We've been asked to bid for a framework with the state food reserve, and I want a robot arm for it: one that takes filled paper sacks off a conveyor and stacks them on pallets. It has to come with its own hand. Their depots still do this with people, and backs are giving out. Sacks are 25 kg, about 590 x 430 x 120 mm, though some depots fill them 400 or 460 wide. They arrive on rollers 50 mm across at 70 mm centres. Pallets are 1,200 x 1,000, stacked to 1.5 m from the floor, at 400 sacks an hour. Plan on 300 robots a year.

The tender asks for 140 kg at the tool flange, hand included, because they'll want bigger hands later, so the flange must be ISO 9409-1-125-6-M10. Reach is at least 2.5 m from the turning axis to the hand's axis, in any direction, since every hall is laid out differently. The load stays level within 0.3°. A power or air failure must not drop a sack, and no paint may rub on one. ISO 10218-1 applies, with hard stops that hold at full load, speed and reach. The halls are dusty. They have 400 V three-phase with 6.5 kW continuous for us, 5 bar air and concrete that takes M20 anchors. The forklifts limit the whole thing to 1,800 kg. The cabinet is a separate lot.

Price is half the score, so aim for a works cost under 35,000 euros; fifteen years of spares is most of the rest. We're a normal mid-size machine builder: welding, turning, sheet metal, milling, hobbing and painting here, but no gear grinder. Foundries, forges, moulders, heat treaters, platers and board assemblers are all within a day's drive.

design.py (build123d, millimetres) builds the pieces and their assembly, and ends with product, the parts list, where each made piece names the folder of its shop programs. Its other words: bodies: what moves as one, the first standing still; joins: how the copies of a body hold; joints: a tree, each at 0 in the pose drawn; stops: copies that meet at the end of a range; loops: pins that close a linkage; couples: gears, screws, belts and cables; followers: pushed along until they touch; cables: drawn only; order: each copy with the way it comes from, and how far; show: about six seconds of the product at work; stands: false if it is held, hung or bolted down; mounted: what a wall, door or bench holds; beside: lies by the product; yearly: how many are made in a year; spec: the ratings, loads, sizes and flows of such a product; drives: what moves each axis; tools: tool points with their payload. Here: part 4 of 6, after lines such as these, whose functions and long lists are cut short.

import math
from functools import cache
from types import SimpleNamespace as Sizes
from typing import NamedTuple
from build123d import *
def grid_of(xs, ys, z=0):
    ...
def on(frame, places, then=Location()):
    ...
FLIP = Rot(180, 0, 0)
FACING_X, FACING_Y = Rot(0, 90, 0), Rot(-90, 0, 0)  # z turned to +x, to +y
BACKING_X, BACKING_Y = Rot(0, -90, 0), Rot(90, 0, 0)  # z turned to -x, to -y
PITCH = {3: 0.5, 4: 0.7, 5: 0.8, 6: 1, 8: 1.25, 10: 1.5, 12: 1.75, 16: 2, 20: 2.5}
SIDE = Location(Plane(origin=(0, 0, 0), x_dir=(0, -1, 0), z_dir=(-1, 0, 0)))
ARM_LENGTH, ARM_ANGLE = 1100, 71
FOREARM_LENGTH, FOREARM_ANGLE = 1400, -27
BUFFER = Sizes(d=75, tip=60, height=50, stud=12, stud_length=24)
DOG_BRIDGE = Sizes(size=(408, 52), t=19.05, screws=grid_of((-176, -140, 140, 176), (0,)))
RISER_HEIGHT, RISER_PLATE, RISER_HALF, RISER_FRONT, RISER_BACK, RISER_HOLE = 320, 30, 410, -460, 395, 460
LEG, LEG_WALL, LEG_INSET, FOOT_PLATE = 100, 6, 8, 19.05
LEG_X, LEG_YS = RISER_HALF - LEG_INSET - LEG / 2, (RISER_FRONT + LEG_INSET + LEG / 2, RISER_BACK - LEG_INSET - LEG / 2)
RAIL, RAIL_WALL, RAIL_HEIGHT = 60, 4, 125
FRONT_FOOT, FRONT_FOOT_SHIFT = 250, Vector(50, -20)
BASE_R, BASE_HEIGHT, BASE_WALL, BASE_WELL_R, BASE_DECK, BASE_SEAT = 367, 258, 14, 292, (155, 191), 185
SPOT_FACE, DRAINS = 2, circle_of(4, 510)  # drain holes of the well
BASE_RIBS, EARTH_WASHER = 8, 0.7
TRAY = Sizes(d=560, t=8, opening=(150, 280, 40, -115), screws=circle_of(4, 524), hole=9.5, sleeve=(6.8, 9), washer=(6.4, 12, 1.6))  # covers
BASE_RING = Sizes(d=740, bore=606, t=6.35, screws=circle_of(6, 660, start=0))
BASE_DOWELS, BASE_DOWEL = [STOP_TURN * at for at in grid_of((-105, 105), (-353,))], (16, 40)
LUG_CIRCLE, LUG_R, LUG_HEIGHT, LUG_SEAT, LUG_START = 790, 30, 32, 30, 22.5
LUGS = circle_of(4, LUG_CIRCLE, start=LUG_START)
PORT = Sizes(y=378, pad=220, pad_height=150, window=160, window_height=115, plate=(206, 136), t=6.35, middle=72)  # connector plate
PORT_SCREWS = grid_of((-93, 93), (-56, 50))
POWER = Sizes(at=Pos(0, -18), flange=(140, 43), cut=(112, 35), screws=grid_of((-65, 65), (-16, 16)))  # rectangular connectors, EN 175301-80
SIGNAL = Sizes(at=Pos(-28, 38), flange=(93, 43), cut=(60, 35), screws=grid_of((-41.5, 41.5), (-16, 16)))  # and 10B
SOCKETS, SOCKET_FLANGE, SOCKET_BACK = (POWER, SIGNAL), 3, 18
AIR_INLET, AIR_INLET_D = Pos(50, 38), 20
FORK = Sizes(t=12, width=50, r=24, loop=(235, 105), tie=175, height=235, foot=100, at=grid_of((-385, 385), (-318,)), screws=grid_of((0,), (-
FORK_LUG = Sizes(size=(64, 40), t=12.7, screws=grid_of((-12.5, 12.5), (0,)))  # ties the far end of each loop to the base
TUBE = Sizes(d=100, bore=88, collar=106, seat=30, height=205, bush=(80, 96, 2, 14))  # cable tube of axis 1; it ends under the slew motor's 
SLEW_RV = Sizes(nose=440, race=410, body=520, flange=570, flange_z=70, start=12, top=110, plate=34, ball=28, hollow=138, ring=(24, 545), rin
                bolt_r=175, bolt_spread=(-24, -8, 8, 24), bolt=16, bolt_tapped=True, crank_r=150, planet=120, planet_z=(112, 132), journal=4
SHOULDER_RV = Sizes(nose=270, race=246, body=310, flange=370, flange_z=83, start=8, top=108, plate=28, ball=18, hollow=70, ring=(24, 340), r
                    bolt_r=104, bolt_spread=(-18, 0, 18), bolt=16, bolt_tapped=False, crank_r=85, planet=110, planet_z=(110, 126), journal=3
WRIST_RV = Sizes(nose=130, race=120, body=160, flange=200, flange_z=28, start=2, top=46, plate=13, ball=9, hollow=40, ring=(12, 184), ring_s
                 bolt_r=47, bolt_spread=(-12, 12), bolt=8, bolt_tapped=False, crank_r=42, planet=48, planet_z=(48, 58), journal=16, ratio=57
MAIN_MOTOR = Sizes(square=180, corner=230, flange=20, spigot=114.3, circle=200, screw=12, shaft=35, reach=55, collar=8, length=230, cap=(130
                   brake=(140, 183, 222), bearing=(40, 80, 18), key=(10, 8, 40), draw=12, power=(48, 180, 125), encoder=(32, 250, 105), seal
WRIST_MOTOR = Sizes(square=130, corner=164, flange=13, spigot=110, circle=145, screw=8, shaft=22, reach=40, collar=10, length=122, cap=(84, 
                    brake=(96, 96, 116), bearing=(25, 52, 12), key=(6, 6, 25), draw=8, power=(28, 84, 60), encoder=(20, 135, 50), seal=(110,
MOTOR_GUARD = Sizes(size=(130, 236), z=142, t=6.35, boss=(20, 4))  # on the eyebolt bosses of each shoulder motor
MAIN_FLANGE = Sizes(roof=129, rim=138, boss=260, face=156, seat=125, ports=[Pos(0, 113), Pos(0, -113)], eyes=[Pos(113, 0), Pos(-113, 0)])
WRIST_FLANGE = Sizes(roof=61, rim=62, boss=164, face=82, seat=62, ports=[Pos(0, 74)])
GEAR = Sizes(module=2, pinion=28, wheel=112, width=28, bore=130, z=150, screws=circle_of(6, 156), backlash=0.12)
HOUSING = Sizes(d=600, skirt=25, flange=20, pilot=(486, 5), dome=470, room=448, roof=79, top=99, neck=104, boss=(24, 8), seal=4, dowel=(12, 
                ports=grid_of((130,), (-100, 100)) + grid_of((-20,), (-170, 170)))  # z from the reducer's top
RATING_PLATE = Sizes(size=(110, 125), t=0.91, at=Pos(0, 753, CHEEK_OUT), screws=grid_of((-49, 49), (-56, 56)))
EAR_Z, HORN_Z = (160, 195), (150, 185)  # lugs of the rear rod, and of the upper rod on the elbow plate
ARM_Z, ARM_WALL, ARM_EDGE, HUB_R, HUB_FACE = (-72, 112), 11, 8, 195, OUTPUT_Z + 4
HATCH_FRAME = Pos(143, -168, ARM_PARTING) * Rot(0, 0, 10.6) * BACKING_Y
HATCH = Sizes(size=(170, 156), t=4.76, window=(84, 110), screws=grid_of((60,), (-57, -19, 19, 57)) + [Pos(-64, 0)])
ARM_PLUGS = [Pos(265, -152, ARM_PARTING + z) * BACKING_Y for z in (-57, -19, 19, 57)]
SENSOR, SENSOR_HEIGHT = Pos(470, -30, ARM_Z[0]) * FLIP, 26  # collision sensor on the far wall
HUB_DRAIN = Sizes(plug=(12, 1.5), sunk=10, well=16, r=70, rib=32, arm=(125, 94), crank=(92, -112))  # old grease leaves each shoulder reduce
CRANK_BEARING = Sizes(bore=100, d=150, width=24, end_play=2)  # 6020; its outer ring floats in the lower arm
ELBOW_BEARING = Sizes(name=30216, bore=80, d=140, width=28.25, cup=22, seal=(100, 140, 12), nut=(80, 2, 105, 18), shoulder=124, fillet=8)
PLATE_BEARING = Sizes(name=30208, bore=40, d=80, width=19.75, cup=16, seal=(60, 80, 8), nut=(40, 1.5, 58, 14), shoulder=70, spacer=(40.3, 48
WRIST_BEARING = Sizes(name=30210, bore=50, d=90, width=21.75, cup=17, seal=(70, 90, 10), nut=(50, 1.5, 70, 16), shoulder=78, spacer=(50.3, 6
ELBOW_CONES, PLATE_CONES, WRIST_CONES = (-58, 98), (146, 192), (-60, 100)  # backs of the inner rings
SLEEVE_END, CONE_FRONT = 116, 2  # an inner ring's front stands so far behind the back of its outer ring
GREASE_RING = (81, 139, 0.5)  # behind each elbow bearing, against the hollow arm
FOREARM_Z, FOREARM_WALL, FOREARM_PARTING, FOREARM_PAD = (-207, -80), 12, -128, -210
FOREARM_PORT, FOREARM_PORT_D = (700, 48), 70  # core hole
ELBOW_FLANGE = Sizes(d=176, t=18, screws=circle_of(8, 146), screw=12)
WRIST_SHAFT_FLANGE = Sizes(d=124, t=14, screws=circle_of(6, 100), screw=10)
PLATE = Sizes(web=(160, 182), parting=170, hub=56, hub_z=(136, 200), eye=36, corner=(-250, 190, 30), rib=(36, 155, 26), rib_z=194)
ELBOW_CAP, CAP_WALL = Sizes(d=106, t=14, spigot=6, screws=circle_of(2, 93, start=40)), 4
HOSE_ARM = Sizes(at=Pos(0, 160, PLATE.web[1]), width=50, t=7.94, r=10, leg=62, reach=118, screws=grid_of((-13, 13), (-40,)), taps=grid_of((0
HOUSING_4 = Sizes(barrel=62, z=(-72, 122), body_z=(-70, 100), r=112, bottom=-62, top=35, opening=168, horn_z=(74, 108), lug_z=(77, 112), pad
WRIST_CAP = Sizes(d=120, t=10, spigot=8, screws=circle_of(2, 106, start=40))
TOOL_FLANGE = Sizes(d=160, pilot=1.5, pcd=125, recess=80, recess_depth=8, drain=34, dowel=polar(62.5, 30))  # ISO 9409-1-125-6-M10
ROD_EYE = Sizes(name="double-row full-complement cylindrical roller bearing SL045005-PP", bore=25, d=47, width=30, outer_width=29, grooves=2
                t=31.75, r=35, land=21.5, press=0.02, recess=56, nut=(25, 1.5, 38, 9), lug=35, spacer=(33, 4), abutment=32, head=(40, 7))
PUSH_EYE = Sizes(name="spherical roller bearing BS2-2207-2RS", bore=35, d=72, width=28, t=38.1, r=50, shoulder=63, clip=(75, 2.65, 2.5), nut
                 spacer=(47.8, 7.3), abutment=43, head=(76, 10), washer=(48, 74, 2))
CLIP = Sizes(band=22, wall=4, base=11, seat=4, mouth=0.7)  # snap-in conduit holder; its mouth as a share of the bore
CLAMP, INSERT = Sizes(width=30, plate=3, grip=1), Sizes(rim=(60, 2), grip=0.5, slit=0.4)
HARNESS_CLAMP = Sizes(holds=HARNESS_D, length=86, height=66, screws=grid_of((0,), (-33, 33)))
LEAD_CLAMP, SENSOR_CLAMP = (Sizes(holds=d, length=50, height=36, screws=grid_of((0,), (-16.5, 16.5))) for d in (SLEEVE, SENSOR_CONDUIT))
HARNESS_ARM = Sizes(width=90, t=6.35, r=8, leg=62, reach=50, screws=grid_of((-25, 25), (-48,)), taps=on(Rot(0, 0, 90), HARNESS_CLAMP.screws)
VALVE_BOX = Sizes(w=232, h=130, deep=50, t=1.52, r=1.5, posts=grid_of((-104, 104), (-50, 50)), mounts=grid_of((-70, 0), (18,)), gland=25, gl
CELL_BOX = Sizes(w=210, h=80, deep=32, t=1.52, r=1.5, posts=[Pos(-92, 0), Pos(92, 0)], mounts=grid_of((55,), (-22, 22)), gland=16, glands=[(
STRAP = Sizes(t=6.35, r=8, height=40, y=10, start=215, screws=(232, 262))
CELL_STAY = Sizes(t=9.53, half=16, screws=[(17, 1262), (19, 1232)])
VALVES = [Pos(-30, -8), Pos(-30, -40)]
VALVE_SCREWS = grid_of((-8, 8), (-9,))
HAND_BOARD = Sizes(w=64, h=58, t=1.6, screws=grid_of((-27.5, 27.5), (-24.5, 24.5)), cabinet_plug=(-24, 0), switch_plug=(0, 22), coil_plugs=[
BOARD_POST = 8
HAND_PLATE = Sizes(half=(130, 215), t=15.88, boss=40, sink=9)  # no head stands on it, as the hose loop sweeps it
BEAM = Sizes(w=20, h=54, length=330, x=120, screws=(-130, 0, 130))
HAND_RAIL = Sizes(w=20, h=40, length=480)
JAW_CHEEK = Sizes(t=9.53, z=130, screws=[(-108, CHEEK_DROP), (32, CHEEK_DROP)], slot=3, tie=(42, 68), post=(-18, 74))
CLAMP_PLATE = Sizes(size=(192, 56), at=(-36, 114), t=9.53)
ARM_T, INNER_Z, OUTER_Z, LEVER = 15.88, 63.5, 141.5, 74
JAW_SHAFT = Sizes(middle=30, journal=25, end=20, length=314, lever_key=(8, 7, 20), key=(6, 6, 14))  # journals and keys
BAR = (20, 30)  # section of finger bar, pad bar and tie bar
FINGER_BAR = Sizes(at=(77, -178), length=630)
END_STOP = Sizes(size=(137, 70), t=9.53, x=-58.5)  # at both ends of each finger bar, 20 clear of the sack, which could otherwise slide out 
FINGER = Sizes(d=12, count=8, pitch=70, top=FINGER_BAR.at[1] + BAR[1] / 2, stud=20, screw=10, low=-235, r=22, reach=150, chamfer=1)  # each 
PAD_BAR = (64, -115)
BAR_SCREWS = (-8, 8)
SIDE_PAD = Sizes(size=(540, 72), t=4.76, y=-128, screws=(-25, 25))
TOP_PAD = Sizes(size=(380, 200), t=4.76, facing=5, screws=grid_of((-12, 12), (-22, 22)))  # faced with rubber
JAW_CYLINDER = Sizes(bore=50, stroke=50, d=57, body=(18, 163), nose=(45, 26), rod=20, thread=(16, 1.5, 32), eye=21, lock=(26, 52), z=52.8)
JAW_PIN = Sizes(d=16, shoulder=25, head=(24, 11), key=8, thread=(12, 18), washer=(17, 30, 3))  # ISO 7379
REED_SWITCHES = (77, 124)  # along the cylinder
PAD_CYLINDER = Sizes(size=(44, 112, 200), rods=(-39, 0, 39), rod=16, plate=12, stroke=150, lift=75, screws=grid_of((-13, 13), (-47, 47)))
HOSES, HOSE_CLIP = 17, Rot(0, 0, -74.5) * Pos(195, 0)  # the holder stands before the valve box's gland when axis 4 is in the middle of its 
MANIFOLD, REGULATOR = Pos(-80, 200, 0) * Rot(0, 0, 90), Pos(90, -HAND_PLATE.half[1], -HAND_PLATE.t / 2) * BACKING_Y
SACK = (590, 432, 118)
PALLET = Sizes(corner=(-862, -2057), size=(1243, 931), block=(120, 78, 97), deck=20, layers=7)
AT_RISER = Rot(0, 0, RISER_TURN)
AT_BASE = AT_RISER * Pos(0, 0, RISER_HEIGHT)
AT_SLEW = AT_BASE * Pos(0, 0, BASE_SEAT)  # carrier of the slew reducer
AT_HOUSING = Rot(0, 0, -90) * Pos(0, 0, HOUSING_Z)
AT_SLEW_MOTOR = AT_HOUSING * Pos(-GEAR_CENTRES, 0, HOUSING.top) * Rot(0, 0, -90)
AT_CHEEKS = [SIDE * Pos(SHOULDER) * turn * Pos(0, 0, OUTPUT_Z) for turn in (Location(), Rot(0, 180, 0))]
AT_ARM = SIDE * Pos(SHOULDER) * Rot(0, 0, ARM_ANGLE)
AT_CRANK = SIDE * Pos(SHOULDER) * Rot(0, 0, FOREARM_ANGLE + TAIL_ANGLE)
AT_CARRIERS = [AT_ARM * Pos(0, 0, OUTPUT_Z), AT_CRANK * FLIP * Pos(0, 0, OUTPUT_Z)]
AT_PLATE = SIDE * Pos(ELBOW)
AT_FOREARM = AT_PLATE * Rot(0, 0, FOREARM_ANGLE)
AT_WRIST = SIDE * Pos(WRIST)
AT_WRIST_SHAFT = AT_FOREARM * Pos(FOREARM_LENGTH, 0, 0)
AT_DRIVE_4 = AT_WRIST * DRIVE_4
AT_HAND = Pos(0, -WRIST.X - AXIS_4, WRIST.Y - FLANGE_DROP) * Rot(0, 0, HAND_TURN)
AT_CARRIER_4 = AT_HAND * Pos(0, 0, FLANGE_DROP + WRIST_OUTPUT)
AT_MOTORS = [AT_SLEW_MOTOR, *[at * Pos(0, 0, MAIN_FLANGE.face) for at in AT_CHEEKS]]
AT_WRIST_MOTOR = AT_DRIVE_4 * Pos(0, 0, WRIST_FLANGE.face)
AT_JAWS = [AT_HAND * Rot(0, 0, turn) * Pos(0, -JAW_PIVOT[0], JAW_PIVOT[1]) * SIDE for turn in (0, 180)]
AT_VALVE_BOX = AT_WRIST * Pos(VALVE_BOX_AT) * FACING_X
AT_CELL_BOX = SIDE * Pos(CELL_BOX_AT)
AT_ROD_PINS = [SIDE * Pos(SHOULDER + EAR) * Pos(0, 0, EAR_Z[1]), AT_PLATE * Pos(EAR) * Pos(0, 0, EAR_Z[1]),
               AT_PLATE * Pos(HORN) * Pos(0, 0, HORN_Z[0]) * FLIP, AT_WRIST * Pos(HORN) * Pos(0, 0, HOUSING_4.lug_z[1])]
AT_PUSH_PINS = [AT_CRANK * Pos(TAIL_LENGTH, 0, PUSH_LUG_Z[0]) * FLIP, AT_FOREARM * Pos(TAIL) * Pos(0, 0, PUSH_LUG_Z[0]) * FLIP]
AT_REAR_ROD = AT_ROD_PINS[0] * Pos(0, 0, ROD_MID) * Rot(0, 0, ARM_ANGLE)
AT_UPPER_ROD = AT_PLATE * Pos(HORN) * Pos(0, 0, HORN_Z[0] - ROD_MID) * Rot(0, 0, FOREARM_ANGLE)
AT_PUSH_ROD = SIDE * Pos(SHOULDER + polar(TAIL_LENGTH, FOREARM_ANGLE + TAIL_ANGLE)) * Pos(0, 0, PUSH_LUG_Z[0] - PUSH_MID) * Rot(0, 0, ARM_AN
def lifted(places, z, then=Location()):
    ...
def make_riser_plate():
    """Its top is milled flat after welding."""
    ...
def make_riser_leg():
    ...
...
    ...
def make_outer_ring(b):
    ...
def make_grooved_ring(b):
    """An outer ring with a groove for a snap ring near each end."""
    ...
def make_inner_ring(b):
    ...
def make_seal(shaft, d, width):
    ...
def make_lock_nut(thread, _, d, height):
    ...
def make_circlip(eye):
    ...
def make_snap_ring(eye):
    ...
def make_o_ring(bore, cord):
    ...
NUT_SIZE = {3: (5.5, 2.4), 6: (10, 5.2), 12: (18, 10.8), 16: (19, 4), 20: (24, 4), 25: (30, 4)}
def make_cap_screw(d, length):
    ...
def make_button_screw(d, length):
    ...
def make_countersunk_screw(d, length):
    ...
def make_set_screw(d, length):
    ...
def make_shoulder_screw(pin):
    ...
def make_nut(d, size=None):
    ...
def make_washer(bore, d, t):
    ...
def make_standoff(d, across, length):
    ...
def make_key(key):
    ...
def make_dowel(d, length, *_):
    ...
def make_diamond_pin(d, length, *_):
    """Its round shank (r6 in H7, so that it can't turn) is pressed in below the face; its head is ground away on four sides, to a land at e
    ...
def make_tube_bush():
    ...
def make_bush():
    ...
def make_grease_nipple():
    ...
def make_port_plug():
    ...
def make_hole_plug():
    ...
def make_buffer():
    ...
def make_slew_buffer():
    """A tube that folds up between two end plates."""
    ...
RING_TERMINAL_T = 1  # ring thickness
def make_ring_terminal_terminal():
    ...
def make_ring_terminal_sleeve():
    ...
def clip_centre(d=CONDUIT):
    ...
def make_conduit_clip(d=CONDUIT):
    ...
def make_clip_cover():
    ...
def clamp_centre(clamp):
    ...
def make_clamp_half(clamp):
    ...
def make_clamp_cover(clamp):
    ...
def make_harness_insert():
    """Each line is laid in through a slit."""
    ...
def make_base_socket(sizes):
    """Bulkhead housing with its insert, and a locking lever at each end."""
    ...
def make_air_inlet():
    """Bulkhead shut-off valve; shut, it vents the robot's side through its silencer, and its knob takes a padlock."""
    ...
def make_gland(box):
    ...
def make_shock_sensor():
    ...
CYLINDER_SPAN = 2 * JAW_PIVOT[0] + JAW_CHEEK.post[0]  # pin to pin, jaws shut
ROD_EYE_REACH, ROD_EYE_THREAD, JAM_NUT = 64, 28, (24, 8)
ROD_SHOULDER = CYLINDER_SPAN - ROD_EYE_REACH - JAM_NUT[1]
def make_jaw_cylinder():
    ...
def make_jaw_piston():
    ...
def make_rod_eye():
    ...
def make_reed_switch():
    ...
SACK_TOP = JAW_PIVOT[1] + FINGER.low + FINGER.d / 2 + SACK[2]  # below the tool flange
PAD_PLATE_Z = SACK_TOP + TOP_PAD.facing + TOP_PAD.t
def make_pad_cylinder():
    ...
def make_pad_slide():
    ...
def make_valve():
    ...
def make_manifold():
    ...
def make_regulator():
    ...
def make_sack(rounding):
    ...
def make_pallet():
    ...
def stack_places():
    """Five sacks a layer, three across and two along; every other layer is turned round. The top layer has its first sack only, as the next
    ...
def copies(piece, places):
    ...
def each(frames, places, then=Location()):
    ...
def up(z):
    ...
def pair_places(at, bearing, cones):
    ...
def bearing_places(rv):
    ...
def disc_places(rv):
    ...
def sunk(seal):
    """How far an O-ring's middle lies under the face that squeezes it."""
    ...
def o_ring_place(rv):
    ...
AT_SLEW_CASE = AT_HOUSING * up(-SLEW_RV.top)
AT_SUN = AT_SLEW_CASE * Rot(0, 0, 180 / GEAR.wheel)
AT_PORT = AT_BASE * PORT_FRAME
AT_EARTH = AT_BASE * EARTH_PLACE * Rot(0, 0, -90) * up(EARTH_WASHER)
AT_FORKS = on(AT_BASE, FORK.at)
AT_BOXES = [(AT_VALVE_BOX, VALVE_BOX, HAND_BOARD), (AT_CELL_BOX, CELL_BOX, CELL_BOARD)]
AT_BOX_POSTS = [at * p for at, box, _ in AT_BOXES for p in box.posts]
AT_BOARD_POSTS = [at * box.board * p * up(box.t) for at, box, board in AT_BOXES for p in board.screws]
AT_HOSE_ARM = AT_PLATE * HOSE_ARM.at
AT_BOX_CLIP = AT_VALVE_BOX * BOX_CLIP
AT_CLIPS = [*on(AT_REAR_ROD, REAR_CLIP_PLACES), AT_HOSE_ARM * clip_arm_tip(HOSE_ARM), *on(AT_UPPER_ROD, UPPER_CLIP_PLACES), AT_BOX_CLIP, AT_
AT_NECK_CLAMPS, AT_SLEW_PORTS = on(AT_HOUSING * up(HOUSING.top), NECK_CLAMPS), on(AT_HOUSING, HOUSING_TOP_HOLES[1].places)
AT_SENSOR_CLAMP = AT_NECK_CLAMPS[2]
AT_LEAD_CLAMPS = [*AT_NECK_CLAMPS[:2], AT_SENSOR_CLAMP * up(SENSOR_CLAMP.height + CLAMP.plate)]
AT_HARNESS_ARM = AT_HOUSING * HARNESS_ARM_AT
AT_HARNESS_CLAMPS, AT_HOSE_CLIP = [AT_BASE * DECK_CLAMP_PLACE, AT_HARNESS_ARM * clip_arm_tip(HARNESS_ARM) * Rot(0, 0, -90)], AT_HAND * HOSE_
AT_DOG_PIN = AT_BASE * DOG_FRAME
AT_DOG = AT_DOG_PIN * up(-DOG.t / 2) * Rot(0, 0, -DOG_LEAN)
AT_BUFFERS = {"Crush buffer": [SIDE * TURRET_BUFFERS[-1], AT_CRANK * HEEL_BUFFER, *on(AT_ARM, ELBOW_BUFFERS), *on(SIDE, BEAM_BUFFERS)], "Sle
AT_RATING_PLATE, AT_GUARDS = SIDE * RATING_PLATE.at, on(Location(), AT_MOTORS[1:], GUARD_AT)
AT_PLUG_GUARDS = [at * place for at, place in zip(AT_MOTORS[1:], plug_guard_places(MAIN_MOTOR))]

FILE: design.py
AT_HUB_PLUGS = [at * drain[-1].places[0] * up(-HUB_DRAIN.sunk) for at, drain in ((AT_ARM, ARM_DRAIN), (AT_CRANK, CRANK_DRAIN))]
AT_ROD_EYES = [AT_REAR_ROD, AT_REAR_ROD * Pos(ARM_LENGTH, 0), AT_UPPER_ROD, AT_UPPER_ROD * Pos(FOREARM_LENGTH, 0)]
AT_PUSH_EYES = [AT_PUSH_ROD, AT_PUSH_ROD * Pos(ARM_LENGTH, 0)]
AT_CYLINDERS = on(Location(), AT_JAWS, Pos(-CYLINDER_SPAN, LEVER, JAW_CYLINDER.z) * FACING_X)
AT_POSTS = on(Location(), AT_JAWS, Pos(*JAW_CHEEK.post, -JAW_CHEEK.z))
AT_ANCHOR_PINS, AT_LEVER_PINS = each(AT_POSTS, [up(POST_LENGTH)]), each(AT_JAWS, [Pos(0, LEVER, INNER_Z) * FLIP])
AT_FINGERS = each(AT_JAWS, [Pos(FINGER_BAR.at[0], 0, z) for z in FINGER_ZS])
AT_TOP_PAD = AT_HAND * up(SACK_TOP + TOP_PAD.facing)
AT_PALLET = AT_RISER * Pos(*PALLET.corner)
HAND_BARS = [AT_HAND * Pos(x, 0, -HAND_PLATE.t) * BACKING_Y for x in (-BEAM.x, BEAM.x)]


def both_sides(z, x=0, y=0):
    """At +z and -z along a jaw's shaft, each facing outward."""
    return [Pos(x, y, 0) * turn * up(z) for turn in (Location(), FLIP)]


def clamp_halves(frames, clamp):
    return each(frames, [Location(), up(clamp.height) * FLIP])


def clamp_screws(frames, clamp):
    return each(frames, clamp.screws, up(clamp.height + CLAMP.plate))


def plates_at(z, t):
    return [up(z), up(-z - t)]


if __name__ == "__main__":
    assembly = Compound(children=[
        AT_RISER * up(RISER_HEIGHT - RISER_PLATE) * make_riser_plate(),  # Riser plate-1
        *copies(make_riser_leg(), on(AT_RISER, grid_of((-LEG_X, LEG_X), LEG_YS, FOOT_PLATE))),  # Riser leg
        *copies(make_side_rail(), on(AT_RISER, grid_of((-LEG_X, LEG_X), (LEG_YS[0] + LEG / 2,), RAIL_HEIGHT), FACING_Y)),  # Side rail
        *copies(make_front_foot(), [AT_RISER * Pos(hand * (LEG_X + FRONT_FOOT_SHIFT.X), LEG_YS[0] + FRONT_FOOT_SHIFT.Y) for hand in (-1, 1)]),  # Front foot
        *copies(make_rear_foot(), on(AT_RISER, grid_of((-LEG_X, LEG_X), LEG_YS[1:]))),  # Rear foot
        AT_BASE * make_harness_tray(),  # Harness tray-1
        *copies(make_washer(*TRAY.sleeve, TRAY.t), on(AT_BASE, TRAY.screws)),  # Tray sleeve
        *copies(make_washer(*TRAY.washer), on(AT_BASE, TRAY.screws, up(TRAY.t))),  # Tray washer
        *copies(make_button_screw(6, 20), on(AT_BASE, TRAY.screws, up(TRAY.t + TRAY.washer[2]))),  # Tray screw
        AT_BASE * make_base(),  # Base-1
        *copies(make_cap_screw(20, 55), on(AT_BASE, lifted(LUGS, LUG_SEAT))),  # Base screw
        *copies(make_dowel(*BASE_DOWEL), on(AT_BASE, BASE_DOWELS, up(-BASE_DOWEL[1] / 2))),  # Base dowel
        AT_BASE * up(BASE_HEIGHT) * make_base_ring(),  # Base ring-1
        *copies(make_button_screw(6, 16), on(AT_BASE, lifted(BASE_RING.screws, BASE_HEIGHT + BASE_RING.t))),  # Base ring screw
        AT_DOG * make_stop_dog(),  # Stop dog-1
        AT_DOG_PIN * make_dog_pin(),  # Dog pin-1
        AT_DOG_PIN * up(BRIDGE_FACE) * make_dog_bridge(),  # Dog bridge-1
        *copies(make_cap_screw(16, 45), on(AT_DOG_PIN, DOG_BRIDGE.screws, up(BRIDGE_FACE + DOG_BRIDGE.t))),  # Bridge screw
        *copies(make_slew_buffer(), AT_BUFFERS["Slew buffer"]),  # Slew buffer
        *copies(make_fork_bracket(), AT_FORKS),  # Fork bracket
        *copies(make_fork_tie(), each(AT_FORKS, [Pos(0, (FORK.t + FORK.tie) / 2, FORK_LINE[-1][1]) * FACING_Y])),  # Fork tie
        *copies(make_cap_screw(12, 35), each(AT_FORKS, FORK.screws, up(FORK.t))),  # Fork screw
        *copies(make_fork_lug(), on(AT_BASE, FORK_LUGS)),  # Fork lug
        *copies(make_cap_screw(12, 25), each(on(AT_BASE, FORK_LUGS), FORK_LUG.screws, up(FORK_LUG.t))),  # Fork lug screw
        AT_EARTH * FLIP * make_washer(6.4, 11, EARTH_WASHER),  # Earth washer-1
        AT_EARTH * make_ring_terminal_terminal(),  # Earth terminal-1
        AT_EARTH * make_ring_terminal_sleeve(),  # Earth sleeve-1
        AT_EARTH * up(RING_TERMINAL_T) * make_cap_screw(6, 12),  # Earth screw-1
        AT_PORT * make_connector_plate(),  # Connector plate-1
        *copies(make_button_screw(6, 16), on(AT_PORT, PORT_SCREWS, up(PORT.t))),  # Connector plate screw
        AT_PORT * POWER.at * up(PORT.t) * make_base_socket(POWER),  # Base socket-1
        AT_PORT * SIGNAL.at * up(PORT.t) * make_base_socket(SIGNAL),  # Signal socket-1
        *copies(make_button_screw(4, 8), on(AT_PORT, SOCKET_SCREWS, up(PORT.t + SOCKET_FLANGE))),  # Socket screw
        AT_PORT * AIR_INLET * up(PORT.t) * make_air_inlet(),  # Air inlet-1
        AT_PORT * AIR_INLET * FLIP * make_nut(AIR_INLET_D),  # Air inlet nut-1
        AT_SLEW * make_cable_tube(),  # Cable tube-1
        *copies(make_tube_bush(), on(AT_SLEW, [up(TUBE.height), up(-TUBE.seat) * FLIP])),  # Tube bush
        AT_SLEW * make_reducer_carrier(SLEW_RV),  # Slew reducer carrier-1
        *copies(make_cycloid_disc(SLEW_RV), on(AT_SLEW, disc_places(SLEW_RV))),  # Slew reducer disc
        *copies(make_crankshaft(SLEW_RV), on(AT_SLEW, crank_places(SLEW_RV))),  # Slew reducer crankshaft
        AT_SLEW * make_slew_sun_bearing(),  # Slew reducer sun bearing-1
        *copies(make_main_bearing(SLEW_RV), on(AT_SLEW_CASE, bearing_places(SLEW_RV))),  # Slew reducer main bearing
        AT_SLEW_CASE * make_reducer_case(SLEW_RV),  # Slew reducer case-1
        AT_SUN * make_slew_sun(),  # Slew reducer sun-1
        AT_SLEW * up(sunk(SLEW_RV.face_seal)) * make_o_ring(*SLEW_RV.face_seal),  # Deck O ring-1
        AT_SLEW_CASE * o_ring_place(SLEW_RV) * make_o_ring(*SLEW_RV.seal),  # Slew O ring-1
        *copies(make_cap_screw(16, 55), on(AT_BASE, bolt_places(SLEW_RV, BASE_DECK[0] + SPOT_FACE), FLIP)),  # Deck screw
        AT_SUN * up(GEAR.z) * make_centre_gear(),  # Centre gear-1
        *copies(make_cap_screw(8, 45), on(AT_SUN, GEAR.screws, up(GEAR.z + GEAR.width))),  # Gear screw
        AT_HOUSING * make_slew_housing(),  # Slew housing-1
        AT_HOUSING * up(HOUSING.top - HOUSING.seal) * FLIP * make_seal(*SLEW_SEAL),  # Tube seal-1
        AT_HARNESS_ARM * make_harness_arm(),  # Harness arm-1
        *copies(make_cap_screw(8, 16), on(AT_HARNESS_ARM, HARNESS_ARM.screws, up(HARNESS_ARM.t))),  # Harness arm screw
        AT_SLEW_MOTOR * up(-MAIN_MOTOR.reach - 1) * make_slew_pinion(),  # Slew pinion-1
        SIDE * make_turret(),  # Turret-1
        *copies(make_cap_screw(12, 80), on(AT_SLEW_CASE, ring_places(SLEW_RV, SLEW_RV.flange_z), FLIP)),  # Turret screw
        AT_HOUSING * HOUSING_DOWEL * up(1) * make_dowel(*HOUSING.dowel),  # Turret dowel-1
        AT_RATING_PLATE * make_rating_plate(),  # Rating plate-1
        *copies(make_button_screw(3, 6), on(AT_RATING_PLATE, RATING_PLATE.screws, up(RATING_PLATE.t))),  # Rating plate screw
        *copies(make_buffer(), AT_BUFFERS["Crush buffer"]),  # Crush buffer
        *copies(make_motor_frame(MAIN_MOTOR), AT_MOTORS),  # Servo frame
        *copies(make_stator(MAIN_MOTOR), AT_MOTORS),  # Servo stator
        *copies(make_rotor(MAIN_MOTOR), AT_MOTORS),  # Servo rotor
        *copies(make_motor_bearing(MAIN_MOTOR), each(AT_MOTORS, [up(z) for z in motor_bearing_zs(MAIN_MOTOR)])),  # Servo bearing

        *copies(make_brake(MAIN_MOTOR), AT_MOTORS),  # Servo brake
        *copies(make_encoder(MAIN_MOTOR), AT_MOTORS),  # Servo encoder
        *copies(make_key(MAIN_MOTOR.key), each(AT_MOTORS, [motor_key(MAIN_MOTOR)])),  # Servo key
        *copies(make_washer(13.5, 44, 4), each(AT_MOTORS, [up(-MAIN_MOTOR.reach - 1) * FLIP])),  # Pinion washer
        *copies(make_cap_screw(12, 25), each(AT_MOTORS, [up(-MAIN_MOTOR.reach - 5) * FLIP])),  # Pinion screw
        *copies(make_cap_screw(12, 35), each(AT_MOTORS, motor_places(MAIN_MOTOR, MAIN_MOTOR.flange))),  # Servo screw
        *copies(make_o_ring(*MAIN_MOTOR.seal), each(AT_MOTORS, [up(-sunk(MAIN_MOTOR.seal))])),  # Servo O ring
        *copies(make_plug(*MAIN_MOTOR.power), each(AT_MOTORS, socket_places(MAIN_MOTOR)[:1])),  # Power plug
        *copies(make_plug(*MAIN_MOTOR.encoder), each(AT_MOTORS, socket_places(MAIN_MOTOR)[1:])),  # Encoder plug
        *copies(make_motor_guard(), AT_GUARDS),  # Motor guard
        *copies(make_button_screw(8, 16), each(AT_MOTORS[1:], eye_places(MAIN_MOTOR), up(MOTOR_GUARD.t))),  # Guard screw
        *copies(make_plug_guard(), AT_PLUG_GUARDS),  # Plug guard
        *copies(make_cap_screw(6, 12), each(AT_PLUG_GUARDS, PLUG_GUARD_HOLES.places)),  # Plug guard screw
        *copies(make_reducer_case(SHOULDER_RV), AT_CHEEKS),  # Shoulder reducer case
        *copies(make_main_bearing(SHOULDER_RV), each(AT_CHEEKS, bearing_places(SHOULDER_RV))),  # Shoulder reducer main bearing
        *copies(make_reducer_carrier(SHOULDER_RV), AT_CARRIERS),  # Shoulder reducer carrier
        *copies(make_cycloid_disc(SHOULDER_RV), each(AT_CARRIERS, disc_places(SHOULDER_RV))),  # Shoulder reducer disc
        *copies(make_crankshaft(SHOULDER_RV), each(AT_CARRIERS, crank_places(SHOULDER_RV))),  # Shoulder reducer crankshaft
        *copies(make_input_gear(SHOULDER_RV, MAIN_MOTOR), AT_MOTORS[1:]),  # Shoulder reducer input gear
        *copies(make_cap_screw(16, 130), each(AT_CARRIERS, bolt_places(SHOULDER_RV, SHOULDER_RV.top))),  # Carrier screw
        *copies(make_diamond_pin(*SHOULDER_RV.dowel), each(AT_CARRIERS, [diamond_place(SHOULDER_RV)])),  # Hub dowel
        *copies(make_o_ring(*SHOULDER_RV.seal), each(AT_CHEEKS, [o_ring_place(SHOULDER_RV)])),  # Shoulder O ring
        *copies(make_o_ring(*SHOULDER_RV.face_seal), each(AT_CARRIERS, [up(sunk(SHOULDER_RV.face_seal))])),  # Hub O ring
        *copies(make_motor_flange(), AT_CHEEKS),  # Motor flange
        *copies(make_cap_screw(12, 65), each(AT_CHEEKS, ring_places(SHOULDER_RV, MAIN_FLANGE.seat))),  # Ring screw
        *copies(make_grease_nipple(), [AT_SLEW_PORTS[0], *each(AT_CHEEKS, MAIN_FLANGE.ports[:1], up(MAIN_FLANGE.face)), AT_WRIST_MOTOR * WRIST_FLANGE.ports[0]]),  # Grease nipple
        *copies(make_port_plug(), [AT_BASE * DRAIN_PLACE * up(-SPOT_FACE), *each(AT_CHEEKS, MAIN_FLANGE.ports[1:], up(MAIN_FLANGE.face)), *AT_SLEW_PORTS[1:]]),  # Port plug
        *copies(make_clamp_half(HARNESS_CLAMP), clamp_halves(AT_HARNESS_CLAMPS, HARNESS_CLAMP)),  # Harness clamp half
        *copies(make_harness_insert(), each(AT_HARNESS_CLAMPS, [clamp_centre(HARNESS_CLAMP) * Location(Plane.YZ)])),  # Harness insert
        *copies(make_clamp_cover(HARNESS_CLAMP), each(AT_HARNESS_CLAMPS, [up(HARNESS_CLAMP.height)])),  # Harness clamp cover
        *copies(make_cap_screw(6, 80), clamp_screws(AT_HARNESS_CLAMPS, HARNESS_CLAMP)),  # Harness clamp screw
        *copies(make_clamp_half(LEAD_CLAMP), clamp_halves(AT_LEAD_CLAMPS, LEAD_CLAMP)),  # Lead clamp half
        *copies(make_clamp_half(SENSOR_CLAMP), clamp_halves([AT_SENSOR_CLAMP], SENSOR_CLAMP)),  # Sensor clamp half
        *copies(make_clamp_cover(LEAD_CLAMP), each([*AT_LEAD_CLAMPS, AT_SENSOR_CLAMP], [up(LEAD_CLAMP.height)])),  # Lead clamp cover
        *copies(make_cap_screw(6, 50), clamp_screws(AT_LEAD_CLAMPS[:2], LEAD_CLAMP)),  # Lead clamp screw
        *copies(make_cap_screw(6, 90), clamp_screws(AT_LEAD_CLAMPS[2:], LEAD_CLAMP)),  # Stack screw
        AT_ARM * make_lower_arm(),  # Lower arm-1
        AT_ARM * HATCH_FRAME * make_hub_cover(),  # Hub cover-1
        *copies(make_button_screw(8, 16), on(AT_ARM * HATCH_FRAME, HATCH.screws, up(HATCH.t))),  # Hub cover screw
        *copies(make_set_screw(12, 10), on(AT_ARM, ARM_PLUGS, up(-1))),  # Arm plug
        AT_ARM * SENSOR * make_shock_sensor(),  # Shock sensor-1
        AT_ARM * up(ARM_Z[0] + CRANK_BEARING.width / 2) * make_outer_ring(CRANK_BEARING),  # Crank bearing outer ring-1
        AT_CRANK * up(ARM_Z[0] + CRANK_BEARING.width / 2) * make_inner_ring(CRANK_BEARING),  # Crank bearing inner ring-1
        AT_CRANK * make_crank(),  # Crank-1
        *copies(make_set_screw(12, 10), AT_HUB_PLUGS),  # Hub plug
        AT_FOREARM * make_forearm(),  # Forearm-1
        AT_FOREARM * Pos(*FOREARM_PORT, FOREARM_Z[0]) * FLIP * make_hole_plug(),  # Core plug-1
        AT_FOREARM * make_elbow_shaft(),  # Elbow shaft-1
        AT_FOREARM * make_elbow_collar(),  # Elbow collar-1
        *copies(make_cap_screw(12, 45), on(AT_FOREARM, shaft_holes(ELBOW_FLANGE)[0].places)),  # Elbow shaft screw
        *copies(make_cup(ELBOW_BEARING), pair_places(AT_PLATE, ELBOW_BEARING, ELBOW_CONES)),  # Elbow bearing cup
        *copies(make_cone(ELBOW_BEARING), pair_places(AT_PLATE, ELBOW_BEARING, ELBOW_CONES)),  # Elbow bearing cone
        *copies(make_washer(*GREASE_RING), each(pair_places(AT_PLATE, ELBOW_BEARING, ELBOW_CONES), [up(-GREASE_RING[2])])),  # Grease ring
        *copies(make_seal(*ELBOW_BEARING.seal), on(AT_PLATE, [up(ARM_Z[0]), up(ARM_Z[1]) * FLIP])),  # Elbow seal
        AT_FOREARM * make_elbow_sleeve(),  # Elbow sleeve-1
        AT_FOREARM * up(SLEEVE_END) * make_lock_nut(*ELBOW_BEARING.nut),  # Elbow nut-1
        AT_PLATE * make_elbow_plate(),  # Elbow plate-1
        *copies(make_cup(PLATE_BEARING), pair_places(AT_PLATE, PLATE_BEARING, PLATE_CONES)),  # Plate bearing cup
        *copies(make_cone(PLATE_BEARING), pair_places(AT_PLATE, PLATE_BEARING, PLATE_CONES)),  # Plate bearing cone
        AT_FOREARM * make_plate_spacer(),  # Plate spacer-1
        AT_PLATE * up(PLATE.hub_z[0]) * make_seal(*PLATE_BEARING.seal),  # Plate seal-1
        AT_FOREARM * up(PLATE_CONES[1]) * make_lock_nut(*PLATE_BEARING.nut),  # Plate nut-1
        AT_PLATE * up(PLATE.hub_z[1]) * make_elbow_cap(),  # Elbow cap-1
        *copies(make_button_screw(4, 20), on(AT_PLATE, PLATE_CAP_HOLES.places, up(ELBOW_CAP.t))),  # Elbow cap screw
        AT_HOSE_ARM * make_conduit_arm(),  # Conduit arm-1
        *copies(make_cap_screw(8, 20), on(AT_PLATE, HOSE_ARM_SCREWS, up(HOSE_ARM.t))),  # Conduit arm screw
        AT_PUSH_ROD * make_push_rod(),  # Push rod-1
        *copies(make_push_pin(), AT_PUSH_PINS),  # Push pin
        *copies(make_push_spacer(), AT_PUSH_PINS),  # Push spacer
        *copies(make_washer(*PUSH_EYE.washer), AT_PUSH_PINS),  # Push washer
        *copies(make_outer_ring(PUSH_EYE), AT_PUSH_EYES),  # Push bearing outer ring
        *copies(make_inner_ring(PUSH_EYE), AT_PUSH_EYES),  # Push bearing inner ring
        *copies(make_circlip(PUSH_EYE), each(AT_PUSH_EYES, [up(PUSH_EYE.width / 2)])),  # Push circlip
        *copies(make_lock_nut(*PUSH_EYE.nut), each(AT_PUSH_PINS, [up(PUSH_EYE.spacer[1] + PUSH_EYE.width)])),  # Push pin nut
        AT_REAR_ROD * make_rear_rod(),  # Rear rod-1
        AT_UPPER_ROD * make_upper_rod(),  # Upper rod-1
        *copies(make_rod_pin(), AT_ROD_PINS),  # Rod pin
        *copies(make_rod_spacer(), AT_ROD_PINS),  # Rod spacer
        *copies(make_grooved_ring(ROD_EYE), AT_ROD_EYES),  # Rod bearing outer ring
        *copies(make_inner_ring(ROD_EYE), AT_ROD_EYES),  # Rod bearing inner ring
        *copies(make_snap_ring(ROD_EYE), each(AT_ROD_EYES, [Location(), FLIP], up(ROD_EYE.land / 2))),  # Rod circlip
        *copies(make_lock_nut(*ROD_EYE.nut), each(AT_ROD_PINS, [up(ROD_EYE.spacer[1] + ROD_EYE.width)])),  # Rod pin nut
        *copies(make_conduit_clip(), AT_CLIPS),  # Conduit clip
        *copies(make_clip_cover(), each(AT_CLIPS, [clip_centre()])),  # Clip cover
        *copies(make_cap_screw(6, 12), each([*AT_CLIPS, AT_HOSE_CLIP], [up(CLIP.seat)])),  # Clip screw
        AT_BOX_CLIP * FLIP * up(VALVE_BOX.t) * make_nut(6),  # Clip nut-1
        AT_WRIST_SHAFT * make_wrist_shaft(),  # Wrist shaft-1
        AT_WRIST_SHAFT * make_wrist_collar(),  # Wrist collar-1
        *copies(make_cap_screw(10, 40), on(AT_WRIST_SHAFT, shaft_holes(WRIST_SHAFT_FLANGE)[0].places)),  # Wrist shaft screw
        AT_WRIST * make_wrist_housing(),  # Wrist housing-1
        *copies(make_cup(WRIST_BEARING), pair_places(AT_WRIST, WRIST_BEARING, WRIST_CONES)),  # Wrist bearing cup
        *copies(make_cone(WRIST_BEARING), pair_places(AT_WRIST, WRIST_BEARING, WRIST_CONES)),  # Wrist bearing cone
        AT_WRIST_SHAFT * make_wrist_spacer(),  # Wrist spacer-1
        AT_WRIST * up(HOUSING_4.z[0]) * make_seal(*WRIST_BEARING.seal),  # Wrist seal-1
        AT_WRIST_SHAFT * up(WRIST_CONES[1]) * make_lock_nut(*WRIST_BEARING.nut),  # Wrist nut-1
        AT_WRIST * up(HOUSING_4.z[1]) * make_wrist_cap(),  # Wrist cap-1
        *copies(make_button_screw(4, 20), on(AT_WRIST, WRIST_CAP.screws, up(HOUSING_4.z[1] + WRIST_CAP.t))),  # Wrist cap screw
        AT_DRIVE_4 * make_reducer_case(WRIST_RV),  # Wrist reducer case-1
        *copies(make_main_bearing(WRIST_RV), on(AT_DRIVE_4, bearing_places(WRIST_RV))),  # Wrist reducer main bearing
        AT_CARRIER_4 * make_reducer_carrier(WRIST_RV),  # Wrist reducer carrier-1
        *copies(make_cycloid_disc(WRIST_RV), on(AT_CARRIER_4, disc_places(WRIST_RV))),  # Wrist reducer disc
        *copies(make_crankshaft(WRIST_RV), on(AT_CARRIER_4, crank_places(WRIST_RV))),  # Wrist reducer crankshaft
        AT_WRIST_MOTOR * make_input_gear(WRIST_RV, WRIST_MOTOR),  # Wrist reducer input gear-1
        *copies(make_cap_screw(8, 60), on(AT_CARRIER_4, bolt_places(WRIST_RV, WRIST_RV.top))),  # Wrist carrier screw
        AT_CARRIER_4 * diamond_place(WRIST_RV) * make_diamond_pin(*WRIST_RV.dowel),  # Flange dowel-1
        AT_DRIVE_4 * o_ring_place(WRIST_RV) * make_o_ring(*WRIST_RV.seal),  # Wrist O ring-1
        AT_CARRIER_4 * up(sunk(WRIST_RV.face_seal)) * make_o_ring(*WRIST_RV.face_seal),  # Flange O ring-1
        AT_WRIST_MOTOR * up(-sunk(WRIST_MOTOR.seal)) * make_o_ring(*WRIST_MOTOR.seal),  # Wrist servo O ring-1
        AT_DRIVE_4 * make_wrist_motor_flange(),  # Wrist motor flange-1
        *copies(make_cap_screw(8, 50), on(AT_DRIVE_4, ring_places(WRIST_RV, WRIST_RV.flange_z), FLIP)),  # Wrist ring screw
        AT_WRIST_MOTOR * make_motor_frame(WRIST_MOTOR),  # Wrist servo frame-1
        AT_WRIST_MOTOR * make_stator(WRIST_MOTOR),  # Wrist servo stator-1
        AT_WRIST_MOTOR * make_rotor(WRIST_MOTOR),  # Wrist servo rotor-1
        *copies(make_motor_bearing(WRIST_MOTOR), on(AT_WRIST_MOTOR, [up(z) for z in motor_bearing_zs(WRIST_MOTOR)])),  # Wrist servo bearing
        AT_WRIST_MOTOR * make_brake(WRIST_MOTOR),  # Wrist servo brake-1
        AT_WRIST_MOTOR * make_encoder(WRIST_MOTOR),  # Wrist servo encoder-1
        AT_WRIST_MOTOR * motor_key(WRIST_MOTOR) * make_key(WRIST_MOTOR.key),  # Wrist servo key-1
        AT_WRIST_MOTOR * up(-WRIST_MOTOR.reach - 1) * FLIP * make_washer(9, 28, 3),  # Wrist pinion washer-1
        AT_WRIST_MOTOR * up(-WRIST_MOTOR.reach - 4) * FLIP * make_cap_screw(8, 20),  # Wrist pinion screw-1
        *copies(make_cap_screw(8, 25), on(AT_WRIST_MOTOR, motor_places(WRIST_MOTOR, WRIST_MOTOR.flange))),  # Wrist servo screw
        AT_WRIST_MOTOR * socket_places(WRIST_MOTOR)[0] * make_plug(*WRIST_MOTOR.power),  # Wrist power plug-1
        AT_WRIST_MOTOR * socket_places(WRIST_MOTOR)[1] * make_plug(*WRIST_MOTOR.encoder),  # Wrist encoder plug-1
        AT_HAND * make_tool_flange(),  # Tool flange-1
        AT_HAND * TOOL_DRAIN * up(-1) * make_set_screw(10, 8),  # Flange plug-1
        AT_WRIST * make_box_strap(),  # Box strap-1
        *copies(make_button_screw(6, 16), on(AT_WRIST, STRAP_SCREWS, up(STRAP.t))),  # Strap screw
        AT_VALVE_BOX * make_valve_chassis(),  # Valve chassis-1
        AT_VALVE_BOX * make_valve_cover(),  # Valve cover-1
        *copies(make_button_screw(6, 8), on(AT_VALVE_BOX, VALVE_BOX.mounts, up(VALVE_BOX.t))),  # Valve box screw
        *copies(make_gland(VALVE_BOX), on(AT_VALVE_BOX, gland_places(VALVE_BOX))),  # Valve box gland
        *copies(make_nut(VALVE_BOX.gland), on(AT_VALVE_BOX, gland_places(VALVE_BOX), up(-VALVE_BOX.t) * FLIP)),  # Valve gland nut
        *copies(make_standoff(4, 7, VALVE_BOX.deep - 2 * VALVE_BOX.t), on(AT_VALVE_BOX, VALVE_BOX.posts, up(VALVE_BOX.t))),  # Valve box post
        *copies(make_valve(), on(AT_VALVE_BOX, VALVES, up(VALVE_BOX.t))),  # Solenoid valve
        *copies(make_cap_screw(3, 25), each(on(AT_VALVE_BOX, VALVES), VALVE_SCREWS, up(VALVE_BOX.t + 18))),  # Valve screw
        *copies(make_nut(3), each(on(AT_VALVE_BOX, VALVES), VALVE_SCREWS, FLIP)),  # Valve nut
        AT_VALVE_BOX * VALVE_BOX.board * up(VALVE_BOX.t + BOARD_POST) * make_hand_board(),  # Hand board-1
        SIDE * up(EAR_Z[0] - CELL_STAY.t) * make_cell_stay(),  # Cell stay-1
        *copies(make_cap_screw(8, 20), on(SIDE, CELL_STAY_SCREWS, up(CELL_STAY.t))),  # Cell stay screw
        AT_CELL_BOX * make_cell_chassis(),  # Cell chassis-1
        AT_CELL_BOX * make_cell_cover(),  # Cell cover-1
        *copies(make_button_screw(6, 8), on(AT_CELL_BOX, CELL_BOX.mounts, up(CELL_BOX.t))),  # Cell box screw
        *copies(make_gland(CELL_BOX), on(AT_CELL_BOX, gland_places(CELL_BOX))),  # Cell box gland
        *copies(make_nut(CELL_BOX.gland), on(AT_CELL_BOX, gland_places(CELL_BOX), up(-CELL_BOX.t) * FLIP)),  # Cell gland nut
        *copies(make_standoff(4, 7, CELL_BOX.deep - 2 * CELL_BOX.t), on(AT_CELL_BOX, CELL_BOX.posts, up(CELL_BOX.t))),  # Cell box post
        AT_CELL_BOX * CELL_BOX.board * up(CELL_BOX.t + BOARD_POST) * make_cell_board(),  # Cell board-1
        *copies(make_button_screw(4, 8), each(AT_BOX_POSTS, [FLIP])),  # Post screw
        *copies(make_button_screw(4, 8), [at * p * up(box.deep) for at, box, _ in AT_BOXES for p in box.posts]),  # Cover screw
        *copies(make_standoff(3, 5.5, BOARD_POST), AT_BOARD_POSTS),  # Board post
        *copies(make_button_screw(3, 5), each(AT_BOARD_POSTS, [up(-VALVE_BOX.t) * FLIP])),  # Board post screw
        *copies(make_button_screw(3, 5), each(AT_BOARD_POSTS, [up(BOARD_POST + HAND_BOARD.t)])),  # Board screw
        AT_HAND * up(-HAND_PLATE.t) * make_hand_plate(),  # Hand plate-1
        AT_HAND * make_centring_boss(),  # Centring boss-1
        AT_HAND * Pos(TOOL_FLANGE.dowel) * up(-14) * make_dowel(10, 24),  # Hand dowel-1
        *copies(make_cap_screw(10, 35), on(AT_HAND, lifted(TOOL_SCREWS, -HAND_PLATE.t), FLIP)),  # Tool screw
        *copies(make_hand_beam(), each(HAND_BARS, [Pos(0, -BEAM.h / 2)])),  # Hand beam
        *copies(make_hand_rail(), each(HAND_BARS, [Pos(0, -BEAM.h - HAND_RAIL.h / 2)])),  # Hand rail
        *copies(make_cap_screw(8, 80), on(AT_HAND, BEAM_SCREWS, up(-HAND_PLATE.sink))),  # Beam screw
        AT_HAND * up(-HAND_PLATE.t) * make_pad_cylinder(),  # Pad cylinder body-1
        AT_HAND * up(PAD_PLATE_Z) * make_pad_slide(),  # Pad cylinder slide-1
        *copies(make_cap_screw(6, 20), on(AT_HAND, lifted(PAD_CYLINDER.screws, -6.5))),  # Pad cylinder screw
        AT_TOP_PAD * make_top_pad(),  # Top pad-1
        AT_TOP_PAD * up(-TOP_PAD.facing) * make_pad_facing(),  # Pad facing-1
        *copies(make_countersunk_screw(5, 16), on(AT_TOP_PAD, TOP_PAD.screws, FLIP)),  # Top pad screw
        AT_HAND * MANIFOLD * make_manifold(),  # Air manifold-1
        *copies(make_cap_screw(5, 25), on(AT_HAND * MANIFOLD, MANIFOLD_SCREWS, up(14))),  # Manifold screw
        AT_HOSE_CLIP * make_conduit_clip(HOSES),  # Hand clip-1
        AT_HAND * REGULATOR * make_regulator(),  # Pad regulator-1
        *copies(make_cap_screw(4, 12), on(AT_HAND * REGULATOR, REGULATOR_SCREWS, up(4))),  # Regulator screw
        *copies(make_jaw_cheek(), each(AT_JAWS, plates_at(JAW_CHEEK.z, JAW_CHEEK.t))),  # Jaw cheek
        *copies(make_clamp_plate(), each(AT_JAWS, plates_at(JAW_CHEEK.z + JAW_CHEEK.t, CLAMP_PLATE.t))),  # Clamp plate
        *copies(make_cap_screw(10, 35), each(AT_JAWS, [p for x, y in JAW_CHEEK.screws for p in both_sides(JAW_CHEEK.z + JAW_CHEEK.t + CLAMP_PLATE.t, x, y)])),  # Clamp screw
        *copies(make_tie_bar(), each(AT_JAWS, [Pos(*JAW_CHEEK.tie)])),  # Tie bar
        *copies(make_cap_screw(6, 20), each(AT_JAWS, [p for y in BAR_SCREWS for p in both_sides(JAW_CHEEK.z + JAW_CHEEK.t, JAW_CHEEK.tie[0], JAW_CHEEK.tie[1] + y)])),  # Tie screw
        *copies(make_bush(), each(AT_JAWS, both_sides(JAW_CHEEK.z + JAW_CHEEK.t))),  # Jaw bush
        *copies(make_cylinder_post(), AT_POSTS),  # Cylinder post
        *copies(make_cap_screw(12, 25), each(AT_POSTS, [FLIP * up(JAW_CHEEK.t)])),  # Cylinder post screw
        *copies(make_shoulder_screw(JAW_PIN), AT_ANCHOR_PINS),  # Anchor pin
        *copies(make_jaw_shaft(), AT_JAWS),  # Jaw shaft
        *copies(make_key(JAW_SHAFT.key), each(AT_JAWS, JAW_KEYS)),  # Jaw key
        *copies(make_key(JAW_SHAFT.lever_key), each(AT_JAWS, LEVER_KEYS)),  # Lever key

        *copies(make_drive_arm(), each(AT_JAWS, [up(INNER_Z)])),  # Drive arm
        *copies(make_pad_arm(), each(AT_JAWS, [up(-INNER_Z - ARM_T)])),  # Pad arm
        *copies(make_pad_bar(), each(AT_JAWS, [Pos(*PAD_BAR)])),  # Pad bar
        *copies(make_cap_screw(6, 25), each(AT_JAWS, [p for y in BAR_SCREWS for p in both_sides(INNER_Z + ARM_T, PAD_BAR[0], PAD_BAR[1] + y)])),  # Pad bar screw
        *copies(make_side_pad(), each(AT_JAWS, [Pos(PAD_BAR[0] - BAR[0] / 2, SIDE_PAD.y) * BACKING_X])),  # Side pad
        *copies(make_button_screw(6, 16), each(AT_JAWS, on(Pos(*PAD_BAR), PAD_BAR_HOLES[1].places, up(SIDE_PAD.t)))),  # Side pad screw
        *copies(make_swing_arm(), each(AT_JAWS, plates_at(OUTER_Z, ARM_T))),  # Swing arm
        *copies(make_washer(8.4, 30, 1.5), each(AT_JAWS, both_sides(OUTER_Z + ARM_T))),  # Jaw washer
        *copies(make_cap_screw(8, 16), each(AT_JAWS, both_sides(OUTER_Z + ARM_T + 1.5))),  # Jaw screw
        *copies(make_end_stop(), each(AT_JAWS, plates_at(FINGER_BAR.length / 2, END_STOP.t), Pos(*FINGER_BAR.at))),  # End stop
        *copies(make_cap_screw(6, 20), each(AT_JAWS, [p for y in BAR_SCREWS for p in both_sides(FINGER_BAR.length / 2 + END_STOP.t, FINGER_BAR.at[0], FINGER_BAR.at[1] + y)])),  # End stop screw
        *copies(make_finger_bar(), each(AT_JAWS, [Pos(*FINGER_BAR.at)])),  # Finger bar
        *copies(make_cap_screw(6, 30), each(AT_JAWS, on(Pos(*FINGER_BAR.at), FINGER_BAR_HOLES[2].places))),  # Finger bar screw
        *copies(make_finger(), each(AT_FINGERS, [Pos(0, FINGER.top)])),  # Finger
        *copies(make_cap_screw(6, 12), each(AT_JAWS, on(Pos(*FINGER_BAR.at), FINGER_BAR_HOLES[1].places))),  # Finger screw
        *copies(make_nut(FINGER.d), each(AT_FINGERS, [Pos(0, FINGER.top) * FACING_Y * Rot(0, 0, 90)])),  # Finger nut
        *copies(make_shoulder_screw(JAW_PIN), AT_LEVER_PINS),  # Lever pin
        *copies(make_washer(*JAW_PIN.washer), each(AT_LEVER_PINS + AT_ANCHOR_PINS, [up(JAW_PIN.shoulder - JAW_PIN.washer[2])])),  # Pin washer
        *copies(make_jaw_cylinder(), AT_CYLINDERS),  # Jaw cylinder body
        *copies(make_jaw_piston(), AT_CYLINDERS),  # Jaw cylinder rod
        *copies(make_rod_eye(), each(AT_CYLINDERS, [up(CYLINDER_SPAN)])),  # Rod eye
        *copies(make_nut(JAW_CYLINDER.thread[0], JAM_NUT), each(AT_CYLINDERS, [up(ROD_SHOULDER)])),  # Rod eye nut
        *copies(make_reed_switch(), each(AT_CYLINDERS, [up(z) for z in REED_SWITCHES])),  # Reed switch
        AT_HAND * up(SACK_TOP - SACK[2]) * make_sack(50),  # Held sack-1
        AT_PALLET * make_pallet(),  # Pallet-1
        *copies(make_sack(36), on(AT_PALLET, stack_places())),  # Sack
    ])


# ================================================================ product
def names(piece, first=1, last=None):
    return [f"{piece}-{k}" for k in range(first, (last or first) + 1)]


def all_of(*pieces):
    """Copy names from pieces and (piece, count)."""
    return [name for piece in pieces for name in (names(piece) if isinstance(piece, str) else names(piece[0], 1, piece[1]))]


def share(k, *pieces):
    """The k-th set of copies, where like units each take one, or count, of every piece."""
    return [name for piece in pieces for name in (names(piece, k + 1) if isinstance(piece, str) else names(piece[0], k * piece[1] + 1, (k + 1) * piece[1]))]


def spot(at, x=0, y=0, z=0):
    return [round(v, 3) for v in (at * Pos(x, y, z)).position]


def way(at, x=0, y=0, z=1):
    return [round(v, 6) for v in ((at * Pos(x, y, z)).position - at.position).normalized()]


def made(name, material, finish):
    return name, {"folder": name.lower().replace(" ", "_"), "material": material, "finish": finish}


def bought(name, what, finish=None, material=None, grams=None, threads=None, **more):
    entry = {"bought": what, "finish": finish, "material": material, "grams": grams, "threads": threads, **more}
    return name, {key: value for key, value in entry.items() if value}


def thread(at, d, z0, z1, male=False, pitch=None):
    return {"male": male, "d": d, "pitch": pitch or PITCH[d], "from": spot(at, z=z0), "to": spot(at, z=z1)}


def tapped(places, d, depth):
    return [thread(at, d, 0, -depth) for at in places]


def reducer_pieces(name, what, rv, case, carrier, bearing, cycloid, crank):
    steel = "alloy steel"
    return [bought(f"{name} reducer case", what, "blackened steel", steel, case),
            bought(f"{name} reducer carrier", what, "ground steel", steel, carrier, rv.bolt_tapped and tapped(lifted(bolt_places(rv, 0), 0, FLIP), rv.bolt, 30)),
            bought(f"{name} reducer main bearing", what, "chrome", "bearing steel", bearing), bought(f"{name} reducer disc", what, "ground steel", steel, cycloid),
            bought(f"{name} reducer crankshaft", what, "ground steel", steel, crank)]


PLUG_PITCH = {MAIN_MOTOR.power[0]: 1.5, **{plug[0]: 1.27 for plug in (MAIN_MOTOR.encoder, WRIST_MOTOR.power, WRIST_MOTOR.encoder)}}


def motor_pieces(name, what, m, frame, stator, rotor, bearing, brake, encoder):
    sockets = [thread(at, d - 8, 3, 14, True, PLUG_PITCH[d]) for at, (d, _, _) in zip(socket_places(m), (m.power, m.encoder))]
    return [bought(f"{name} frame", what, "black paint", "aluminium", frame, sockets + tapped(eye_places(m), 8, 12) + tapped(each(plug_guard_places(m), PLUG_GUARD_TAPS), 6, 12)),
            bought(f"{name} stator", what, "copper", "electrical steel and copper", stator),
            bought(f"{name} rotor", what, "ground steel", "steel and magnets", rotor, tapped([up(-m.reach) * FLIP], m.draw, 2.5 * m.draw)), bought(f"{name} bearing", what, "chrome", "bearing steel", bearing),
            bought(f"{name} brake", what, "zinc steel", "steel", brake), bought(f"{name} encoder", what, "green plastic", "aluminium and FR4", encoder)]


def plug_piece(name, what, sizes, grams):
    return bought(name, what, "black paint", "aluminium", grams, [thread(Location(), sizes[0] - 8, 3, 14, pitch=PLUG_PITCH[sizes[0]])])


def taper_pieces(name, b, cup, cone, sunk_nut=False):
    what = f"single-row taper roller bearing {b.bore} x {b.d} x {b.width}, series {b.name}"
    return [bought(f"{name} bearing cup", what, "ground steel", "bearing steel 100Cr6", cup), bought(f"{name} bearing cone", what, "ground steel", "bearing steel 100Cr6", cone),
            seal_piece(f"{name} seal", b.seal), nut_piece(f"{name} nut", b.nut, sunk_nut)]


def seal_piece(name, sizes):
    return bought(name, "rotary shaft seal {} x {} x {}, type A, nbr".format(*sizes), "black rubber", "rubber NBR", round(sizes[1] * sizes[2] / 16))


def nut_piece(name, nut, sunk_nut=False):
    """A nut that lies down a bore locks itself, and is turned by a pin socket."""
    d, pitch, outside, height = nut
    what = f"self-locking slotted shaft nut GUK, M{d} x {pitch}, with polyamide ring" if sunk_nut else f"slotted shaft nut KMK{d // 5}, M{d} x {pitch}, with locking insert and grub screw"
    return bought(name, what, "blackened steel", "steel", round((outside ** 2 - d ** 2) * height / 175), [thread(Location(), d, 0, height, pitch=pitch)])


def ring_pieces(name, what, outer, inner):
    return [bought(f"{name} bearing outer ring", what, "ground steel", "bearing steel 100Cr6", outer), bought(f"{name} bearing inner ring", what, "ground steel", "bearing steel 100Cr6", inner)]


def eye_pieces(name, eye, outer, inner, clip, clip_grams):
    return [*ring_pieces(name, f"sealed {eye.name}, {eye.bore} x {eye.d} x {eye.width}", outer, inner), nut_piece(f"{name} pin nut", eye.nut),
            bought(f"{name} circlip", f"{clip} {eye.d} x {eye.clip[2]}, groove {eye.clip[0]} x {eye.clip[1]}", "blackened spring steel", "spring steel", clip_grams, flexible=True)]


def post_piece(name, d, length):
    return bought(name, f"hexagon standoff M{d} x {length:.0f}, female-female, brass", "brass", "brass", round(d * d * length / 60, 1), [thread(Location(), d, 0, length)])


def fitting_pieces(name, nut, what, d, length, material, finish, grams):
    return [bought(name, f"{what}, M{d} x 1.5", finish, material, grams, [thread(Location(), d, 0, -length, True, 1.5)]),
            bought(nut, f"gland lock nut M{d} x 1.5", finish, material, min(round(grams / 7), 2), [thread(Location(), d, 0, NUT_SIZE[d][1], pitch=1.5)])]


def shoulder_screw_piece(name, pin, grams):
    d, length = pin.thread
    return bought(name, f"shoulder screw {pin.d} x {pin.shoulder}, M{d}, ISO 7379, 12.9", "blackened steel", "alloy steel", grams, [thread(Location(), d, 0, -length, True)])


CREAM, GREY, SLATE, BLUE, RED = "#e6e1d3 paint", "#8b9096 paint", "#566470 paint", "#2f78c0 paint", "#8a2a22 paint"
S235, S355, C45, CRMO, GEAR_STEEL, SHEET = "mild steel S235", "structural steel S355", "steel C45", "alloy steel 42CrMo4", "case-hardening steel 16MnCr5", "steel DC01"
IRON, DUCTILE, A356, ALUMINIUM, STAINLESS = "cast iron", "ductile iron", "aluminium A356", "aluminium 6061-T6", "stainless steel 304"
SLEW_REDUCER = f"hollow cycloidal reducer, 500C class, {SLEW_RV.ratio}:1, 4900 N m, with its main bearings and output seal"
SHOULDER_REDUCER = f"cycloidal reducer, 450E class, {SHOULDER_RV.ratio}:1, 4410 N m, with its main bearings and output seal"
WRIST_REDUCER = f"cycloidal reducer, 40E class, {WRIST_RV.ratio}:1, 412 N m, with its main bearings and output seal"
SERVO = "AC servo motor 400 V 5.5 kW, 35 N m at 1500 rpm, 87 N m peak, to 3000 rpm, with shaft seal, thermistor, 24 V 50 N m brake and 17-bit absolute encoder"
WRIST_SERVO = "AC servo motor 400 V 1 kW, 4.8 N m at 2000 rpm, 14.3 N m peak, to 3000 rpm, with shaft seal, thermistor, 24 V 5 N m brake and 17-bit absolute encoder"
JAW_AIR = "round air cylinder 50 x 50, magnetic piston, 1178 N at 6 bar, with a spring end lock of 1340 N at full stroke, flow controls and two reed switches 24 V 40 mA, each on a spring clip"
PAD_AIR = "guided air cylinder 32 x 150, magnetic piston, 483 N at 6 bar"
TERMINAL = "crimp ring terminal M6, yellow, 4-6 mm2"
BUFFER_STUD = [thread(Location(), BUFFER.stud, 0, -BUFFER.stud_length, True)]
